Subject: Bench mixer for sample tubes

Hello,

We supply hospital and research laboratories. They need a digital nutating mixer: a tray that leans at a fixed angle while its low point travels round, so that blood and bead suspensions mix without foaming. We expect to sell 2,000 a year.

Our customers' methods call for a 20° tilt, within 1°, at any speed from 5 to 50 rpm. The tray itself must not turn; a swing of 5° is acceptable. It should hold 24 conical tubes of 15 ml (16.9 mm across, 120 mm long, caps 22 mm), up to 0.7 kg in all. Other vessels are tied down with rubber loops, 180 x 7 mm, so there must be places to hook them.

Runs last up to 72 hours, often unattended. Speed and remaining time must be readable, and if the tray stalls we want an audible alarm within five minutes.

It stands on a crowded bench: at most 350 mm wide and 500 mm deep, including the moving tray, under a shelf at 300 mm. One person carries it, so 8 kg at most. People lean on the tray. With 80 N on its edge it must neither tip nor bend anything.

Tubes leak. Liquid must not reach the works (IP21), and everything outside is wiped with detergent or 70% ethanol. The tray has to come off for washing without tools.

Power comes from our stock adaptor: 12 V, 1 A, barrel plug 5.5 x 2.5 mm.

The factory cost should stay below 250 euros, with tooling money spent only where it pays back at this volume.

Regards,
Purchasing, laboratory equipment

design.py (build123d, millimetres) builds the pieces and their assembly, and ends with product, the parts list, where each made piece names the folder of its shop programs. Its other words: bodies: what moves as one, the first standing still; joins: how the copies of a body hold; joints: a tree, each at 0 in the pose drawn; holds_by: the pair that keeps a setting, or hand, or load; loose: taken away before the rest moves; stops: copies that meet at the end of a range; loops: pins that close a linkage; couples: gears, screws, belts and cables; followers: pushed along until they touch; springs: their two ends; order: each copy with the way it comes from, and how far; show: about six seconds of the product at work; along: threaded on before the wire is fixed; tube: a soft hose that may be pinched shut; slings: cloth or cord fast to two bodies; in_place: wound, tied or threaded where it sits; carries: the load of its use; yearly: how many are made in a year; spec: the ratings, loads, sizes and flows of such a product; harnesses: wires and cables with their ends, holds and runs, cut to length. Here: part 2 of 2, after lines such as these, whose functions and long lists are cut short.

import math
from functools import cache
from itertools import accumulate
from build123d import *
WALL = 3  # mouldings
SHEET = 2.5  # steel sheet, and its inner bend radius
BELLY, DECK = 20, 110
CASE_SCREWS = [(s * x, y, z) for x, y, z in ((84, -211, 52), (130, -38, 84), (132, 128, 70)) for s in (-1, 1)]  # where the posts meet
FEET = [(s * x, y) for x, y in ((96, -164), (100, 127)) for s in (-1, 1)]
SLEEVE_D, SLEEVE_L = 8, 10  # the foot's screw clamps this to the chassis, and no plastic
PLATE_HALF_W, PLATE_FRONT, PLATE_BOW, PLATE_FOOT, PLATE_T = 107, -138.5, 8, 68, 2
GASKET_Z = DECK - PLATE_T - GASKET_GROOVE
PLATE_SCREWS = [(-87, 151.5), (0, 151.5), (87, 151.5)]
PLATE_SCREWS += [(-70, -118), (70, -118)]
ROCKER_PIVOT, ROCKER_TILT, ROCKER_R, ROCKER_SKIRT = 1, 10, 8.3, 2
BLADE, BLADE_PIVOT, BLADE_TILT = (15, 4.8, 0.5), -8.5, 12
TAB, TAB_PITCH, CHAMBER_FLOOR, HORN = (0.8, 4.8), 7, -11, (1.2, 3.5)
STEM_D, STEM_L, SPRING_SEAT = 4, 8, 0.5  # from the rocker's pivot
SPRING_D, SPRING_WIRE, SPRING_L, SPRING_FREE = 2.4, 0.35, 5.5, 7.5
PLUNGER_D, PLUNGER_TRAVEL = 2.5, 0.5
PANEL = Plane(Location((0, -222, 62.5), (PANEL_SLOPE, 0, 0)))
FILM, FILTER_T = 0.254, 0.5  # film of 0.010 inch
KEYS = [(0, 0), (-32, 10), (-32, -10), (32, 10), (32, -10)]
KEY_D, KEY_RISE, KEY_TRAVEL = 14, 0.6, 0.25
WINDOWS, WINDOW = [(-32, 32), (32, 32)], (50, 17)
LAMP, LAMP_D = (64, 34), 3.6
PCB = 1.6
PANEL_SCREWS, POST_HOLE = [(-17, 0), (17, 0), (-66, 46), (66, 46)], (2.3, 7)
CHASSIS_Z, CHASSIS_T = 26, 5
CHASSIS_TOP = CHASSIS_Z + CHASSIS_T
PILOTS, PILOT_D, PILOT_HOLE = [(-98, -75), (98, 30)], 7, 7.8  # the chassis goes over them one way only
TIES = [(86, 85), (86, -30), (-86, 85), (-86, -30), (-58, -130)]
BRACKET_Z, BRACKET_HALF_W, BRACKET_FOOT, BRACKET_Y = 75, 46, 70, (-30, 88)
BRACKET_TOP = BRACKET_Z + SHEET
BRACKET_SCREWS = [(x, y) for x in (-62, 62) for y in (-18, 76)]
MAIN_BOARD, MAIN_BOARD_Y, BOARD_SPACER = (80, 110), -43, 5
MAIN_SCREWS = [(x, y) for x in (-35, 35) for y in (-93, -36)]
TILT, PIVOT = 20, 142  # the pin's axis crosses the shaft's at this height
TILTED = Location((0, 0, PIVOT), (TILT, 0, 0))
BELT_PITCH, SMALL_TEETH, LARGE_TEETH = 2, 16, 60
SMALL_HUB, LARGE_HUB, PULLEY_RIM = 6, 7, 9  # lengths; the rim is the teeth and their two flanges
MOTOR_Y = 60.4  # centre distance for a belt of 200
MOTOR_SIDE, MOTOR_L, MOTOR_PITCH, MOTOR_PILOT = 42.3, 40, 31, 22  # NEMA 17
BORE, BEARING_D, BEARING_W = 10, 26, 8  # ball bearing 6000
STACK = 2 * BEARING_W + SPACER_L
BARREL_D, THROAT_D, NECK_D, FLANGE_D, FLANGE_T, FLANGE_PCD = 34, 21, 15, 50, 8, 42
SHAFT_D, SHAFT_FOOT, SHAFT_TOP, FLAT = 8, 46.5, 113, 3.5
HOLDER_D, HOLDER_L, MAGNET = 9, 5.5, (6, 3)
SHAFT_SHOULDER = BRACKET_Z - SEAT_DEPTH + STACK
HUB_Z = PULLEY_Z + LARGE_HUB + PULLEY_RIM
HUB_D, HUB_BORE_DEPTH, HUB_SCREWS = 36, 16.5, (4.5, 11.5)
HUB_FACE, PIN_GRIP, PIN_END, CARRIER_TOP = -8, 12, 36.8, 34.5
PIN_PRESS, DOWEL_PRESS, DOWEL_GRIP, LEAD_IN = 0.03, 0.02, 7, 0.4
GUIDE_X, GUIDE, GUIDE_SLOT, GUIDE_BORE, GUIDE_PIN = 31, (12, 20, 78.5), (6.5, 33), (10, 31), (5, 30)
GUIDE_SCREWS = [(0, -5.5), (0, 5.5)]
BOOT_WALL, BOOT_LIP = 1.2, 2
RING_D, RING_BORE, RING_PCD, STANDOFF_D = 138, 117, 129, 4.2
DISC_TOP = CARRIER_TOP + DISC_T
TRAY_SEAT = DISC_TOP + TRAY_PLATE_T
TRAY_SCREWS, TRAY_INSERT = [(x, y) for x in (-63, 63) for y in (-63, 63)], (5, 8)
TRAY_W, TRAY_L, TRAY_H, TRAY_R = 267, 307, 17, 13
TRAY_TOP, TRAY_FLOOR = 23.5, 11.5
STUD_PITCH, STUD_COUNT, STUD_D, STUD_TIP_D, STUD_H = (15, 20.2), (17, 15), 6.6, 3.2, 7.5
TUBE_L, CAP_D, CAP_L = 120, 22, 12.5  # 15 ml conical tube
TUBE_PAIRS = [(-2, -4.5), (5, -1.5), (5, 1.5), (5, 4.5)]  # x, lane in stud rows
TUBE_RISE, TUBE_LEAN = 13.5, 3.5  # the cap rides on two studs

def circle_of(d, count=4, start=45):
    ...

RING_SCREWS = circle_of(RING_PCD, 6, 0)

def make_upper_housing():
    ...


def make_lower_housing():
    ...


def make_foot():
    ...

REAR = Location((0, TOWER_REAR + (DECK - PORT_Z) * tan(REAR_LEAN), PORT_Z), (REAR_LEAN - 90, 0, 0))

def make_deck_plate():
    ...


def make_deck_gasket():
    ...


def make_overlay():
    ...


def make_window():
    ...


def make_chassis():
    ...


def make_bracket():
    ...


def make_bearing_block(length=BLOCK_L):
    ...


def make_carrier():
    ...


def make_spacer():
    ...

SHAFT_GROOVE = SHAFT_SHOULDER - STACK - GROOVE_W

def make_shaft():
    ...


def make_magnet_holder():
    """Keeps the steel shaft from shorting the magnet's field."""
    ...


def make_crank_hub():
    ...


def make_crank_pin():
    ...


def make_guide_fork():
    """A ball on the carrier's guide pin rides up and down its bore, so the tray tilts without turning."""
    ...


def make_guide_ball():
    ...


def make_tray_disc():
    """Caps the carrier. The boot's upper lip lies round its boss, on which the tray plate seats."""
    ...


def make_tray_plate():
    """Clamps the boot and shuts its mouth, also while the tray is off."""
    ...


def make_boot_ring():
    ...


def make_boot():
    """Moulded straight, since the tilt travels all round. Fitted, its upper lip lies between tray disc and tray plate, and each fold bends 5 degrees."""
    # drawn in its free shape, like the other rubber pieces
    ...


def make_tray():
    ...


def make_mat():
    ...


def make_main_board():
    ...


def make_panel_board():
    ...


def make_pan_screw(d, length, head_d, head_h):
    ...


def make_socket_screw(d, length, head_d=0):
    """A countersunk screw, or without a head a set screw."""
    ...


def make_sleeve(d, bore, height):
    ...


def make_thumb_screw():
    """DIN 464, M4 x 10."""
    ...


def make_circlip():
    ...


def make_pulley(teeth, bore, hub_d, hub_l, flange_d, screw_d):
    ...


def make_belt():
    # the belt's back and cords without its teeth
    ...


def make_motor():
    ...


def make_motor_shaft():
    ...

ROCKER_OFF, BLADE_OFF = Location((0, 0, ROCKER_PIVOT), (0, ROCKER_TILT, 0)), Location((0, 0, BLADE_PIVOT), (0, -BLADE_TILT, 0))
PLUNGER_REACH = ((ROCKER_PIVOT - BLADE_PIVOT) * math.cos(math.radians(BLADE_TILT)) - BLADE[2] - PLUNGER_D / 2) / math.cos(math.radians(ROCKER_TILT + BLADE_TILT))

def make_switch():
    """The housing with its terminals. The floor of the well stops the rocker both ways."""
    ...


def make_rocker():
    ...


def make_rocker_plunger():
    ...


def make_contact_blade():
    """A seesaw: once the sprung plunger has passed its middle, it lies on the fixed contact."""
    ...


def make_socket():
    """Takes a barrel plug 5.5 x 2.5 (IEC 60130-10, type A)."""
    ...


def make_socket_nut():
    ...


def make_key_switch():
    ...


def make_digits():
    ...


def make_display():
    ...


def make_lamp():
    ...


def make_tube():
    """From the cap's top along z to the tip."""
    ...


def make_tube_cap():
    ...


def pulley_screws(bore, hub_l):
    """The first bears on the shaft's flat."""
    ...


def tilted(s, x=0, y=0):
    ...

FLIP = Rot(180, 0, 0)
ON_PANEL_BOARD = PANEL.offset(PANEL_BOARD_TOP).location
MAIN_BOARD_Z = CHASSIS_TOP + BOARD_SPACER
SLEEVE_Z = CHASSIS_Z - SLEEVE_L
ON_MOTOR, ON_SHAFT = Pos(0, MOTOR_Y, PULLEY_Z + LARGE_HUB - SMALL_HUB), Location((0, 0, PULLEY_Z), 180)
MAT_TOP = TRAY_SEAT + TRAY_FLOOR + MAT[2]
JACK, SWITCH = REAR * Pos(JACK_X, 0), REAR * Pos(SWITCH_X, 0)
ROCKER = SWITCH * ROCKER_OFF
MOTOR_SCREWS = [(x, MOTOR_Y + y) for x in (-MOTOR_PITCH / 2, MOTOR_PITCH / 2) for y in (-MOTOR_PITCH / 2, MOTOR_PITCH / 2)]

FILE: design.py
BEARINGS = [top * Pos(0, 0, -down) for top in (Pos(0, 0, SHAFT_SHOULDER), tilted(CARRIER_TOP)) for down in (STACK, BEARING_W)]
TUBES = [tilted(MAT_TOP + TUBE_RISE, x + s * 1.5, lane * STUD_PITCH[1]) * Rot(0, s * (90 + TUBE_LEAN), 90 + s * 90) for x, lane in TUBE_PAIRS for s in (1, -1)]

if __name__ == "__main__":
    foot, spacer, circlip, tube, cap = make_foot(), make_spacer(), make_circlip(), make_tube(), make_tube_cap()
    inner_ring, outer_ring = make_sleeve(15.1, BORE, BEARING_W), make_sleeve(BEARING_D, 15.2, BEARING_W)
    m4_long, m4, m3_long, m3 = make_pan_screw(4, 16, 8, 3.1), make_pan_screw(4, 10, 8, 3.1), make_pan_screw(3, 10, 5.6, 2.4), make_pan_screw(3, 6, 5.6, 2.4)
    case_screw, panel_screw = make_pan_screw(3.5, 13, 6.6, 2.9), make_pan_screw(2.9, 8, 5.5, 2.4)
    sunk_screw, set_screw = make_socket_screw(3, 8, 6.72), make_socket_screw(4, 12)
    washer, thumb_screw, insert, board_spacer = make_sleeve(12, 4.3, 1), make_thumb_screw(), make_sleeve(4, 3, -6), make_sleeve(6, 3.2, BOARD_SPACER)
    key_switch, key_button, display, digits = make_key_switch(), make_sleeve(3.5, 0, 6.8), make_display(), make_digits()
    assembly = Compound(children=[
        make_lower_housing(),  # Lower housing-1
        make_upper_housing(),  # Upper housing-1
        make_deck_plate(),  # Deck plate-1
        Pos(0, 0, GASKET_Z) * make_deck_gasket(),  # Deck gasket-1
        *[Pos(x, y, DECK - PLATE_T) * make_sleeve(STANDOFF_D, 3, PLATE_T + BOOT_LIP) for x, y in RING_SCREWS],  # Ring standoff
        Pos(0, 0, CHASSIS_Z) * make_chassis(),  # Chassis-1
        *[Pos(x, y, CHASSIS_TOP) * washer for x, y in PILOTS],  # Chassis washer
        *[Pos(x, y, CHASSIS_TOP + 1) * make_pan_screw(3.5, 9.5, 6.6, 2.9) for x, y in PILOTS],  # Chassis screw
        *[Pos(x, y) * foot for x, y in FEET],  # Foot
        *[Pos(x, y, SLEEVE_Z) * make_sleeve(SLEEVE_D, 4.3, SLEEVE_L) for x, y in FEET],  # Foot sleeve
        *[Pos(x, y, SLEEVE_Z - 1) * washer for x, y in FEET],  # Foot washer
        *[Pos(x, y, SLEEVE_Z - 1) * FLIP * m4_long for x, y in FEET],  # Foot screw
        *[Pos(x, y, z - WALL) * FLIP * case_screw for x, y, z in CASE_SCREWS],  # Case screw
        *[Pos(x, y, DECK - PLATE_T) * insert for x, y in PLATE_SCREWS],  # Insert
        *[Pos(x, y, DECK - 0.04) * sunk_screw for x, y in PLATE_SCREWS],  # Deck screw
        PANEL.location * Pos(0, 0, -FILM) * make_overlay(),  # Overlay-1
        PANEL.location * Pos(0, WINDOWS[0][1], -FILM - FILTER_T) * make_window(),  # Window-1
        ON_PANEL_BOARD * Pos(0, 0, -PCB) * make_panel_board(),  # Panel board-1
        *[ON_PANEL_BOARD * Pos(x, y, -PCB) * FLIP * panel_screw for x, y in PANEL_SCREWS],  # Panel screw
        *[ON_PANEL_BOARD * Pos(x, y) * key_switch for x, y in KEYS],  # Key switch
        *[ON_PANEL_BOARD * Pos(x, y, 2.7) * key_button for x, y in KEYS],  # Key button
        *[ON_PANEL_BOARD * Pos(x, y) * display for x, y in WINDOWS],  # Display
        *[ON_PANEL_BOARD * Pos(x, y) * digits for x, y in WINDOWS],  # Display digits
        ON_PANEL_BOARD * Pos(*LAMP) * make_lamp(),  # Run lamp-1
        Pos(0, 0, MAIN_BOARD_Z) * make_main_board(),  # Main board-1
        *[Pos(x, y, CHASSIS_TOP) * board_spacer for x, y in MAIN_SCREWS],  # Board spacer
        *[Pos(x, y, MAIN_BOARD_Z + PCB) * m3_long for x, y in MAIN_SCREWS],  # Board screw
        SWITCH * make_switch(),  # Power switch-1
        ROCKER * make_rocker(),  # Rocker-1
        ROCKER * Pos(0, 0, SPRING_SEAT - SPRING_L) * make_sleeve(SPRING_D, SPRING_D - 2 * SPRING_WIRE, SPRING_L),  # Rocker spring-1
        ROCKER * Pos(0, 0, -PLUNGER_REACH) * make_rocker_plunger(),  # Rocker plunger-1
        SWITCH * BLADE_OFF * make_contact_blade(),  # Contact blade-1
        JACK * make_socket(),  # DC socket-1
        JACK * Pos(0, 0, -PLATE_T) * make_socket_nut(),  # Socket nut-1
        make_bracket(),  # Bracket-1
        *[Pos(x, y, CHASSIS_TOP + SHEET) * make_pan_screw(4, 8, 8, 3.1) for x, y in BRACKET_SCREWS],  # Bracket screw, thread lock
        Pos(0, MOTOR_Y, BRACKET_Z) * make_motor(),  # Motor-1
        Pos(0, MOTOR_Y, BRACKET_Z) * make_motor_shaft(),  # Motor shaft-1
        *[Pos(x, y, BRACKET_TOP) * m3 for x, y in MOTOR_SCREWS],  # Motor screw, thread lock
        ON_MOTOR * make_pulley(SMALL_TEETH, 5, 13, SMALL_HUB, 13, 3),  # Small pulley-1
        *[ON_MOTOR * place * make_socket_screw(3, 5) for place in pulley_screws(5, SMALL_HUB)],  # Small set screw, thread lock
        ON_SHAFT * make_pulley(LARGE_TEETH, SHAFT_D, 20, LARGE_HUB, 42, 4),  # Large pulley-1
        *[ON_SHAFT * place * make_socket_screw(4, 5) for place in pulley_screws(SHAFT_D, LARGE_HUB)],  # Large set screw, thread lock
        Pos(0, 0, HUB_Z - PULLEY_RIM / 2) * make_belt(),  # Timing belt-1
        Pos(0, 0, BRACKET_Z) * make_bearing_block(),  # Bearing block-1
        *[Pos(x, y, BRACKET_TOP) * m4 for x, y in circle_of(FLANGE_PCD)],  # Block screw, thread lock
        *[place * inner_ring for place in BEARINGS],  # Bearing inner
        *[place * outer_ring for place in BEARINGS],  # Bearing outer
        *[place * Pos(0, 0, BEARING_W) * spacer for place in BEARINGS[::2]],  # Spacer
        Pos(0, 0, SHAFT_GROOVE + 0.05) * circlip,  # Circlip-1
        tilted(CARRIER_TOP + 0.05) * circlip,  # Circlip-2
        make_shaft(),  # Shaft-1
        Pos(0, 0, SHAFT_FOOT) * make_magnet_holder(),  # Magnet holder-1
        Pos(0, 0, SHAFT_FOOT - HOLDER_L) * make_sleeve(MAGNET[0], 2, MAGNET[1]),  # Sensor magnet-1
        Pos(0, 0, HUB_Z) * make_crank_hub(),  # Crank hub-1
        *[Location((-FLAT - 12, 0, HUB_Z + z), (0, -90, 0)) * set_screw for z in HUB_SCREWS],  # Hub set screw, thread lock
        TILTED * make_crank_pin(),  # Crank pin-1
        tilted(CARRIER_TOP) * make_carrier(),  # Carrier-1
        tilted(0, BARREL_D / 2 - DOWEL_GRIP) * Rot(0, 90, 0) * make_sleeve(GUIDE_PIN[0], 0, GUIDE_PIN[1]),  # Guide pin-1
        tilted(0, GUIDE_X) * Rot(0, 90, 0) * make_guide_ball(),  # Guide ball-1
        Pos(GUIDE_X, 0, BRACKET_TOP) * make_guide_fork(),  # Guide fork-1
        *[Pos(GUIDE_X, y, BRACKET_Z) * FLIP * m4 for _, y in GUIDE_SCREWS],  # Fork screw, thread lock
        tilted(CARRIER_TOP) * make_tray_disc(),  # Tray disc-1
        make_boot(),  # Boot-1
        Pos(0, 0, DECK + BOOT_LIP) * make_boot_ring(),  # Boot ring-1
        *[Pos(x, y, DECK + BOOT_LIP + SHEET) * m3 for x, y in RING_SCREWS],  # Ring screw, thread lock
        tilted(DISC_TOP) * make_tray_plate(),  # Tray plate-1
        *[tilted(TRAY_SEAT, x, y) * m4_long for x, y in circle_of(FLANGE_PCD)],  # Plate screw, thread lock
        tilted(TRAY_SEAT) * make_tray(),  # Tray-1
        *[tilted(TRAY_SEAT, x, y) * FLIP * make_sleeve(TRAY_INSERT[0], 4, -TRAY_INSERT[1]) for x, y in TRAY_SCREWS],  # Tray insert
        *[tilted(DISC_TOP, x, y) * FLIP * thumb_screw for x, y in TRAY_SCREWS],  # Tray screw
        tilted(TRAY_SEAT + TRAY_FLOOR) * make_mat(),  # Mat-1
        *[place * tube for place in TUBES],  # Tube
        *[place * cap for place in TUBES],  # Tube cap
    ])


def copies(name, count, first=1):
    return [f"{name}-{k}" for k in range(first, count + 1)]


def made(name, material, finish, **more):
    return {name: {"folder": name.lower().replace(" ", "_"), "material": material, "finish": finish, **more}}


def bought(what, material, finish, grams, **more):
    return {"bought": what, "material": material, "finish": finish, "grams": grams, **more}


def thread(male, d, pitch, start, end):
    return {"male": male, "d": d, "pitch": pitch, "from": start, "to": end}


def pulley_threads(d, pitch, start, end, z):
    return [thread(False, d, pitch, [start, 0, z], [end, 0, z]), thread(False, d, pitch, [0, start, z], [0, end, z])]


def spot(place, x=0, y=0, z=0):
    return list((place * Pos(x, y, z)).position)


def way(place, x=0, y=0, z=1):
    return list(Vector(spot(place, x, y, z)) - place.position)


def put(names, side, travel=30):
    return {"put": [names] if isinstance(names, str) else names, "from": side, "travel": travel}


def bearing(k):
    return [f"Bearing inner-{k}", f"Bearing outer-{k}"]


ABOVE, BELOW = [0, 0, 1], [0, 0, -1]
PIN_AXIS, UNDER_TRAY = way(TILTED), way(TILTED, z=-1)
OFF_PANEL, UNDER_PANEL, OUTSIDE, INSIDE = list(PANEL.z_dir), list(-PANEL.z_dir), way(REAR), way(REAR, z=-1)
KEY_NAMES = ["start", "time up", "time down", "speed up", "speed down"]
MOTOR = "stepper motor NEMA 17, 40 long, 0.42 N m, 1.7 A, with leads"
SMALL_PULLEY, LARGE_PULLEY = "timing pulley GT2, 16 teeth, 6 mm belt, bore 5", "timing pulley GT2, 60 teeth, 6 mm belt, bore 8"
ROCKER_SWITCH = f"snap-in rocker switch 21 x 15, 1-pole, 6 A, 3 N, with spring of wire {SPRING_WIRE}, free length {SPRING_FREE}, 2 N/mm"
SOCKET = "DC panel socket 5.5 x 2.5, M12, 24 V 5 A"
TACT_SWITCH, LED_DISPLAY = "SMD tact switch 6 x 6, 9.5 high, 1.6 N", "LED display, 4 digits of 0.56 inch, white, common cathode"
TUBE = "conical tube 15 ml with screw cap"
PANEL_BUS = ["+5V", "DIO", "CLK", "STB", "GND", "PIEZO"]


def tie(k, way_y):
    return {"tie": "Chassis-1", "at": [*TIES[k], CHASSIS_TOP + 2], "along": [0, way_y, 0]}


def plug(ref, board="Main board-1"):
    return {"board": board, "ref": ref}


DECK_PLUG = {"by": "JST SM 2", "at": [30, 132, CHASSIS_TOP + 5], "row": [0, 1, 0]}  # the deck plate parts from the base here
INLET_HARNESS = {
    "name": "Inlet", "after": "Power switch-1",
    "ends": {"plug": {**DECK_PLUG, "out": [-1, 0, 0], "mates": "Supply.plug"},
             "socket": {"on": "DC socket-1", "by": "solder", "at": spot(JACK, z=-18.5), "out": INSIDE, "pins": {"pin": spot(JACK, 0, 0, -18.5), "sleeve": spot(JACK, 0, -4, -18.5)}},
             "switch": {"on": "Power switch-1", "by": "spade 4.8", "at": spot(SWITCH, TAB_PITCH / 2, 0, -20), "out": INSIDE, "pins": {"1": spot(SWITCH, 0, 0, -20), "2": spot(SWITCH, TAB_PITCH, 0, -20)}}},
    "holds": {"fork": {"at": [48, 108, 72], "along": ABOVE}},
    "runs": [["plug", 130, [-5, 125, 44], [25, 105, 48], "fork"], ["fork", 50, "socket"], ["fork", 35, "switch"]],
    "wires": [["INLET", "socket.pin", "switch.1", "AWG22 red", 0.8], ["VIN", "switch.2", "plug.1", "AWG22 red", 0.8], ["GND", "socket.sleeve", "plug.2", "AWG22 black", 0.8]],
}
SUPPLY_HARNESS = {
    "name": "Supply", "after": "@drive",
    "ends": {"board": plug("J1"), "plug": {**DECK_PLUG, "out": [1, 0, 0], "mates": "Inlet.plug"}},
    "holds": {"rear": tie(0, 1), "side": tie(1, 1)},
    "runs": [["board", 100, [50, -62, 58], "side", 120, "rear", 110, [85, 135, 37], "plug"]],
    "wires": [["VIN", "plug.1", "board.1", "AWG22 red", 0.8], ["GND", "plug.2", "board.2", "AWG22 black", 0.8]],
}
MOTOR_HARNESS = {
    "name": "Motor leads", "after": "@drive",
    "ends": {"board": plug("J2"), "motor": {"on": "Motor-1", "by": "lead", "at": [0, MOTOR_Y + MOTOR_SIDE / 2, 40], "out": [0, 1, 0], "row": [1, 0, 0], "pitch": 1.5}},
    "holds": {"rear": tie(2, -1), "side": tie(3, -1)},
    "runs": [["motor", 130, [-45, 115, 37], "rear", 120, "side", 110, [-48, -62, 58], "board"]],
    "wires": [[net, f"motor.{k}", f"board.{k}", f"AWG26 {colour}", 1] for k, (net, colour) in enumerate((("B2", "blue"), ("B1", "red"), ("A1", "black"), ("A2", "green")), 1)],
}
PANEL_HARNESS = {
    "name": "Panel", "after": "@drive",
    "ends": {"board": plug("J3"), "panel": plug("J1", "Panel board-1")},
    "holds": {"front": tie(4, -1)},
    "runs": [["board", 75, "front", 150, [-30, -160, 36], [-10, -178, 36], [-35, -192, 34], "panel"]],
    "wires": [[net, f"board.{k}", f"panel.{k}", f"AWG26 {colour}", 0.2] for k, (net, colour) in enumerate(zip(PANEL_BUS, ("red", "white", "yellow", "blue", "black", "green")), 1)],
}

product = {
    "name": "Digital nutating mixer",
    "yearly": 2000,
    "pieces": {
        **made("Lower housing", "ABS", "#45454a plastic"),
        **made("Upper housing", "ABS", "white plastic"),
        **made("Tray", "ABS", "white plastic"),
        **made("Mat", "rubber EPDM", "#2b3036 rubber"),
        **made("Foot", "rubber EPDM", "black rubber"),
        **made("Boot", "rubber EPDM", "black rubber"),
        **made("Deck gasket", "foam", "black rubber"),  # closed-cell EPDM sponge, ASTM D1056 2A0: a harder one would bow the plate
        **made("Overlay", "PET", "#8b8f90 plastic", flexible=True),
        **made("Window", "PET", "smoked clear"),
        **made("Deck plate", "steel DC01", "white paint"),
        **made("Boot ring", "stainless steel 304", "stainless steel"),
        **made("Tray disc", "aluminium 6061-T6", "aluminium"),
        **made("Tray plate", "aluminium 5052-H32", "aluminium"),
        **made("Bracket", "steel DC01", "zinc steel"),
        **made("Chassis", "mild steel S235", "zinc steel"),
        **made("Bearing block", "aluminium 6061-T6", "aluminium"),
        **made("Carrier", "aluminium 6061-T6", "aluminium"),
        **made("Crank hub", "aluminium 6061-T6", "aluminium"),
        **made("Magnet holder", "aluminium 6061-T6", "aluminium"),
        **made("Shaft", "alloy steel 42CrMo4", "blackened steel"),
        **made("Crank pin", "alloy steel 42CrMo4", "blackened steel"),  # both from quenched and tempered bar
        **made("Spacer", "stainless steel 303", "stainless steel"),
        **made("Guide fork", "aluminium 6061-T6", "aluminium"),
        **made("Guide ball", "acetal (POM)", "white plastic"),
        **made("Main board", "FR4", "green plastic"),
        **made("Panel board", "FR4", "green plastic"),
        **{name: {"bought": "ISO7045 M4x10"} for name in ("Block screw, thread lock", "Fork screw, thread lock")},
        **{name: {"bought": "ISO7045 M4x16"} for name in ("Foot screw", "Plate screw, thread lock")},
        **{name: bought("large or penny washer ISO7093 M4, 12 x 1, zinc steel", "steel", "zinc steel", 0.8) for name in ("Foot washer", "Chassis washer")},
        **{name: {"bought": "BEARING 6000"} for name in ("Bearing inner", "Bearing outer")},  # a sealed ball bearing, drawn as two plain rings
        "Bracket screw, thread lock": {"bought": "ISO7045 M4x8"},
        "Motor screw, thread lock": {"bought": "ISO7045 M3x6"},
        "Ring screw, thread lock": {"bought": "ISO7045 M3x6", "material": "stainless steel 304", "finish": "stainless steel"},
        "Deck screw": {"bought": "ISO10642 M3x8", "finish": "zinc steel"},
        "Board screw": {"bought": "ISO7045 M3x10"},
        "Hub set screw, thread lock": {"bought": "ISO4026 M4x12"},
        "Large set screw, thread lock": {"bought": "ISO4026 M4x5"},
        "Small set screw, thread lock": {"bought": "ISO4026 M3x5"},
        "Case screw": {"bought": "TAPPING 3.5x13"},
        "Chassis screw": {"bought": "TAPPING 3.5x9.5"},
        "Panel screw": {"bought": "TAPPING 2.9x8"},
        "Insert": {"bought": "INSERT M3x6"},
        "Ring standoff": {"bought": "STANDOFF M3x4"},  # the ring seats on these; the thread lock seals them
        "Tray insert": {"bought": "INSERT M4x8"},
        "Tray screw": bought("knurled thumb screw M4 x 10, with collar, head 16 x 9.5", "stainless steel 303", "stainless steel", 8.5, threads=[thread(True, 4, 0.7, [0, 0, 0], [0, 0, -10])]),
        "Guide pin": bought("hardened dowel pin 5 m6 x 30, steel, ISO 8734", "hardened steel, 60 HRC", "ground steel", 4.6),
        "Sensor magnet": bought("ring magnet 6 x 2 x 3, magnetised across, neodymium", "neodymium magnet", "nickel", 0.57),
        "Foot sleeve": bought("aluminium round spacer M4 x 10, plain, outside 8", "aluminium", "aluminium", 0.97),
        "Board spacer": bought("round spacer M3 x 5, bore 3.2, outside 6, nylon", "pa66", "white plastic", 0.1),
        "Circlip": bought("shaft circlip DIN 471 10 x 1, groove 9.6 x 1.1", "spring steel", "blackened steel", 0.4, flexible=True),
        "Motor": bought(MOTOR, "laminated steel", "black paint", 276, threads=[thread(False, 3, 0.5, [x, y - MOTOR_Y, 0], [x, y - MOTOR_Y, -4.5]) for x, y in MOTOR_SCREWS]),
        "Motor shaft": bought(MOTOR, "stainless steel 303", "ground steel", 4),
        "Small pulley": bought(SMALL_PULLEY, "aluminium 6061", "aluminium", 3.3, threads=pulley_threads(3, 0.5, 2.5, 6.5, SMALL_HUB / 2)),
        "Large pulley": bought(LARGE_PULLEY, "aluminium 6061", "aluminium", 31.5, threads=pulley_threads(4, 0.7, 4, 10, LARGE_HUB / 2)),
        "Timing belt": bought("timing belt round-tooth 2 mm, 6 wide, endless, 200 long, 100 teeth", "rubber", "black rubber", 1.5, flexible=True),
        "Power switch": bought(ROCKER_SWITCH, "pa66", "black plastic", 2.4),
        "Rocker": bought(ROCKER_SWITCH, "pa66", "black plastic", 0.9),
        "Rocker spring": bought(ROCKER_SWITCH, "spring steel", "steel", 0.05),
        "Rocker plunger": bought(ROCKER_SWITCH, "pom", "white plastic", 0.03),
        "Contact blade": bought(ROCKER_SWITCH, "brass", "silver", 0.3),
        "DC socket": bought(SOCKET, "pa6, glass-filled", "black plastic", 2.4, threads=[thread(True, 12, 1, [0, 0, -14], [0, 0, 0])]),
        "Socket nut": bought("panel nut M12 x 1 of the DC socket", "brass", "nickel", 2, threads=[thread(False, 12, 1, [0, 0, -4.3], [0, 0, 0])]),
        "Key switch": bought(TACT_SWITCH, "pa6", "black plastic", 0.25),
        "Key button": bought(TACT_SWITCH, "pom", "grey plastic", 0.09),
        "Display": bought(LED_DISPLAY, "PBT", "black plastic", 8),
        "Display digits": bought(LED_DISPLAY, "epoxy", "white plastic", 0.03),
        "Run lamp": bought("LED 3 mm white 20 mA on a spacer", "epoxy", "white plastic", 0.15),
        "Tube": bought(TUBE, "PP", "clear", 5, prop=True),
        "Tube cap": bought(TUBE, "HDPE", "#ff7a14 plastic", 1.5, prop=True),  # screws onto the tube; the thread is left off
    },
    "bodies": {
        "frame": ["Lower housing-1"],
        "rotor": ["Motor shaft-1", "Small pulley-1", *copies("Small set screw, thread lock", 2)],
        "crank": ["Shaft-1", "Magnet holder-1", "Sensor magnet-1", "Large pulley-1", "Crank hub-1", "Crank pin-1", *copies("Large set screw, thread lock", 2),
                  *copies("Hub set screw, thread lock", 2), *copies("Bearing inner", 4), *copies("Spacer", 2), *copies("Circlip", 2)],
        "tray": ["Carrier-1", "Guide pin-1", "Tray disc-1", "Tray plate-1", "Tray-1", "Mat-1", *copies("Bearing outer", 4, 3), *copies("Plate screw, thread lock", 4),
                 *copies("Tray insert", 4), *copies("Tray screw", 4), *copies("Tube", 8, 2), *copies("Tube cap", 8, 2)],
        "ball": ["Guide ball-1"],
        "tube": ["Tube-1", "Tube cap-1"],
        "rocker": ["Rocker-1", "Rocker spring-1"],
        "plunger": ["Rocker plunger-1"],
        "contact": ["Contact blade-1"],
        **{name: [button] for name, button in zip(KEY_NAMES, copies("Key button", 5))},
    },
    "joins": [
        ["Crank pin-1", "Crank hub-1", "press"], ["Guide pin-1", "Carrier-1", "press"], ["Magnet holder-1", "Shaft-1", "glue"], ["Sensor magnet-1", "Magnet holder-1", "glue"],
        *[[f"Bearing inner-{k}", "Shaft-1" if k < 3 else "Crank pin-1", "press"] for k in (1, 2, 3, 4)],
        *[[f"Bearing outer-{k}", "Bearing block-1" if k < 3 else "Carrier-1", "glue"] for k in (1, 2, 3, 4)],  # slid in by hand; retaining compound keeps them from creeping
        *[[name, "Upper housing-1", "press"] for name in copies("Insert", 5)],  # knurled, and melted in with a hot tip
        *[[name, "Tray-1", "press"] for name in copies("Tray insert", 4)],  # likewise
        *[[name, "Deck plate-1", "press"] for name in copies("Ring standoff", 6)],  # self-clinching, in seats masked from the paint: the sheet flows into a groove under a flush head
        ["Overlay-1", "Upper housing-1", "glue"], ["Window-1", "Overlay-1", "glue"], ["Power switch-1", "Deck plate-1", "snap"],
        *[[name, "Panel board-1", "solder"] for name in (*copies("Key switch", 5), *copies("Display", 2), "Run lamp-1")],
        *[[digits, display, "glue"] for digits, display in zip(copies("Display digits", 2), copies("Display", 2))],  # the segments are epoxy cast into the display
        ["Mat-1", "Tray-1", "rests"], *[[name, "Mat-1", "rests"] for name in copies("Tube", 8, 2) + copies("Tube cap", 8, 2)],
    ],
    "joints": [
        {"name": "motor", "type": "hinge", "on": "frame", "moves": "rotor", "at": [0, MOTOR_Y, BRACKET_Z], "axis": ABOVE},
        {"name": "crank", "type": "hinge", "on": "frame", "moves": "crank", "at": [0, 0, BRACKET_Z], "axis": ABOVE},
        {"name": "wobble", "type": "hinge", "on": "crank", "moves": "tray", "at": spot(tilted(CARRIER_TOP)), "axis": PIN_AXIS},
        {"name": "ball", "type": "slide", "on": "tray", "moves": "ball", "at": [GUIDE_X, 0, PIVOT], "axis": [1, 0, 0], "range": [0, 2]},  # it also spins on its pin
        {"name": "tube", "type": "slide", "on": "tray", "moves": "tube", "at": spot(TUBES[0], z=TUBE_L / 2), "axis": PIN_AXIS, "range": [0, 30], "loose": True},
        {"name": "power", "type": "hinge", "on": "frame", "moves": "rocker", "at": spot(ROCKER), "axis": way(SWITCH, y=-1, z=0), "range": [0, 2 * ROCKER_TILT], "holds_by": ["Rocker plunger-1", "Contact blade-1"]},
        {"name": "plunger", "type": "slide", "on": "rocker", "moves": "plunger", "at": spot(ROCKER, z=-STEM_L), "axis": way(ROCKER), "range": [0, PLUNGER_TRAVEL]},
        {"name": "contact", "type": "hinge", "on": "frame", "moves": "contact", "at": spot(SWITCH, z=BLADE_PIVOT), "axis": way(SWITCH, y=1, z=0), "range": [0, 2 * BLADE_TILT]},
        *[{"name": name, "type": "slide", "on": "frame", "moves": name, "at": spot(PANEL.location, *key), "axis": UNDER_PANEL, "range": [0, KEY_TRAVEL]} for name, key in zip(KEY_NAMES, KEYS)],
    ],
    "stops": [{"joint": joint, "at": at, "between": [copy, "Power switch-1"]}
              for joint, copy, tilt in (("power", "Rocker-1", ROCKER_TILT), ("contact", "Contact blade-1", BLADE_TILT)) for at in (0, 2 * tilt)],
    "followers": [{"joint": "plunger", "between": ["Rocker plunger-1", "Contact blade-1"], "toward": -1},
                  {"joint": "contact", "between": ["Contact blade-1", "Rocker plunger-1"], "toward": 1}],
    "springs": [{"copy": "Rocker spring-1", "from": ["rocker", spot(ROCKER, z=SPRING_SEAT)], "to": ["plunger", spot(ROCKER, z=SPRING_SEAT - SPRING_L)]}],
    "couples": [{"follows": "crank", "drive": "motor", "between": ["Large pulley-1", "Small pulley-1"], "belt": "Timing belt-1"}],
    "loops": [{"between": ["frame", "ball"], "type": "slot", "at": [GUIDE_X, 0, PIVOT], "axis": [1, 0, 0], "along": ABOVE}],
    "slings": [["Boot-1", "frame", "tray"]],  # a rubber bellows, never taut, with one lip squeezed under the boot ring and one under the tray plate
    "order": [
        {"put": ["Lower housing-1"]}, put("Chassis-1", ABOVE, 80), put(copies("Chassis washer", 2), ABOVE, 70), put(copies("Chassis screw", 2), ABOVE, 70),
        put(copies("Foot sleeve", 4), BELOW), put(copies("Foot", 4), BELOW), put(copies("Foot washer", 4), BELOW), put(copies("Foot screw", 4), BELOW, 40),
        put(copies("Board spacer", 4), ABOVE, 70), put("Main board-1", ABOVE, 70), put(copies("Board screw", 4), ABOVE, 70),
        {"group": "spindle", "steps": [
            {"put": ["Shaft-1"]}, put(bearing(2), BELOW, 40), put("Spacer-1", BELOW), put(bearing(1), BELOW), put("Circlip-1", BELOW), put("Magnet holder-1", BELOW), put("Sensor magnet-1", BELOW)]},
        {"group": "pin", "steps": [
            {"put": ["Crank pin-1"]}, put(bearing(3), PIN_AXIS, 40), put("Spacer-2", PIN_AXIS), put(bearing(4), PIN_AXIS), put("Circlip-2", PIN_AXIS)]},
        {"group": "head", "steps": [
            {"put": ["Carrier-1"]}, put("Guide pin-1", [1, 0, 0]), put("Guide ball-1", [1, 0, 0]), put("@pin", PIN_AXIS, 70), put("Crank hub-1", UNDER_TRAY)]},
        {"group": "drive", "steps": [
            {"put": ["Bearing block-1"]}, put("@spindle", ABOVE, 45), put("Bracket-1", ABOVE, 90), put(copies("Block screw, thread lock", 4), ABOVE, 50),
            put("Guide fork-1", ABOVE, 50), put(copies("Fork screw, thread lock", 2), BELOW, 60), put(["Motor-1", "Motor shaft-1"], BELOW, 75),
            put("Large pulley-1", ABOVE, 80), put("Large set screw, thread lock-1", [-1, 0, 0]), put("Large set screw, thread lock-2", [0, -1, 0]),
            put("Small pulley-1", ABOVE), put("Small set screw, thread lock-1", [1, 0, 0]), put("Small set screw, thread lock-2", [0, 1, 0]),
            {"put": ["Timing belt-1"], "in_place": "wound"},  # laid round the large pulley and over the small one, with the motor slid in
            put(copies("Motor screw, thread lock", 4), ABOVE),  # tightened with the motor drawn back against the belt
            put("@head", ABOVE, 65), put(copies("Hub set screw, thread lock", 2), [-1, 0, 0])]},
        put("@drive", ABOVE, 70), put(copies("Bracket screw, thread lock", 4), ABOVE, 70),
        {"group": "keypad", "steps": [
            {"put": ["Panel board-1"]}, put(copies("Key switch", 5) + copies("Key button", 5), OFF_PANEL), put([*copies("Display", 2), *copies("Display digits", 2), "Run lamp-1"], OFF_PANEL)]},
        {"group": "cover", "steps": [
            {"put": ["Upper housing-1"]}, put(copies("Insert", 5), ABOVE), put("@keypad", UNDER_PANEL, 70), put(copies("Panel screw", 4), UNDER_PANEL, 60),
            put("Window-1", OFF_PANEL), put("Overlay-1", OFF_PANEL)]},
        put("@cover", ABOVE, 160), put(copies("Case screw", 6), BELOW, 90),
        {"group": "deck", "steps": [
            {"put": ["Deck plate-1"]}, put(copies("Ring standoff", 6), BELOW), put("DC socket-1", OUTSIDE), put("Socket nut-1", INSIDE),
            put(["Power switch-1", "Rocker-1", "Rocker spring-1", "Rocker plunger-1", "Contact blade-1"], OUTSIDE)]},
        put("Deck gasket-1", ABOVE, 90), put("@deck", ABOVE, 125), put(copies("Deck screw", 5), ABOVE),
        put("Tray disc-1", PIN_AXIS),
        {"put": ["Boot-1"], "path": [[0, -5, 17], [0, -8, 40], [0, 0, 40]]},
        {"put": ["Boot ring-1"], "path": [[0, -2, 25], [0, -9, 35], [0, 0, 30]]}, put(copies("Ring screw, thread lock", 6), ABOVE, 15),
        put("Tray plate-1", PIN_AXIS), put(copies("Plate screw, thread lock", 4), PIN_AXIS),
        {"group": "platform", "steps": [{"put": ["Tray-1"]}, put(copies("Tray insert", 4), UNDER_TRAY)]},
        put("@platform", PIN_AXIS), put(copies("Tray screw", 4), UNDER_TRAY, 15), put("Mat-1", PIN_AXIS),
        put(copies("Tube", 8) + copies("Tube cap", 8), PIN_AXIS),
    ],
    "harnesses": [INLET_HARNESS, SUPPLY_HARNESS, MOTOR_HARNESS, PANEL_HARNESS],
    "show": [{"move": {"power": 2 * ROCKER_TILT}, "seconds": 0.6}, {"light": True, "seconds": 0.4}, {"move": {"start": KEY_TRAVEL}, "seconds": 0.2}, {"move": {"start": 0}, "seconds": 0.2},
             {"move": {"motor": 3 * 360 * LARGE_TEETH / SMALL_TEETH}, "seconds": 5, "steady": True}],
    "carries": [{"on": ["Mat-1"], "newtons": 8}],
    "spec": {"size": [297, 440, 257], "grams": 7100, "volts": 12, "watts": 9.5, "ip": 21, "rpm": 60, "meets": ["water", "ethanol"], "range_c": [5, 40], "mates": [],
             "loads": [{"on": "Tray-1", "newtons": 100, "way": BELOW, "at": spot(tilted(TRAY_SEAT + TRAY_TOP, y=1 - TRAY_L / 2))}],  # a hand leans on the low rim
             "work": [{"drive": "motor", "by": "motor", "out": "crank", "travel": 360 * SMALL_TEETH / LARGE_TEETH,
                       "newtons": 450, "rated": 170}],  # N mm: the full load at the mat's end, and drag; the motor's pull-out torque at 1 A and 225 rpm
             "acts": [
                 {"act": "plug in the adaptor", "mate": "barrel plug 5.5 x 2.5", "at": spot(JACK), "hold": "Upper housing-1", "by": ["the socket's contact spring"],
                  "curve": [[0, 0], [3, 8], [9, 6]], "source": "worked"},
                 {"act": "lift", "joint": "tube", "from": 0, "to": 30, "grip": "Tube-1", "at": spot(TUBES[0], z=TUBE_L / 3), "hold": "Lower housing-1", "by": ["its weight"],
                  "curve": [[0, 0.07], [30, 0.07]], "source": "worked"},
                 {"act": "switch on", "joint": "power", "from": 0, "to": 2 * ROCKER_TILT, "grip": "Rocker-1", "at": spot(SWITCH, -6, 0, 4.5), "hold": "Lower housing-1",
                  "by": ["Rocker spring-1", ["Rocker plunger-1", "Contact blade-1"]], "curve": [[0, 3.3], [7.3, 2.6], [12.7, -0.4], [19.5, -0.9], [20, 0]], "source": "worked"},
                 *[{"act": "key press", "joint": KEY_NAMES[k], "from": 0, "to": KEY_TRAVEL, "grip": f"Key button-{k + 1}", "at": spot(PANEL.location, *KEYS[k], 0.1), "hold": "Lower housing-1",
                    "by": ["the bought switch's dome", "the embossed film"], "curve": [[0, 1.4], [0.15, 3.8], [0.2, 3.3], [KEY_TRAVEL, 4.4]], "source": "worked"} for k in (1, 3, 0)],
             ]},
}
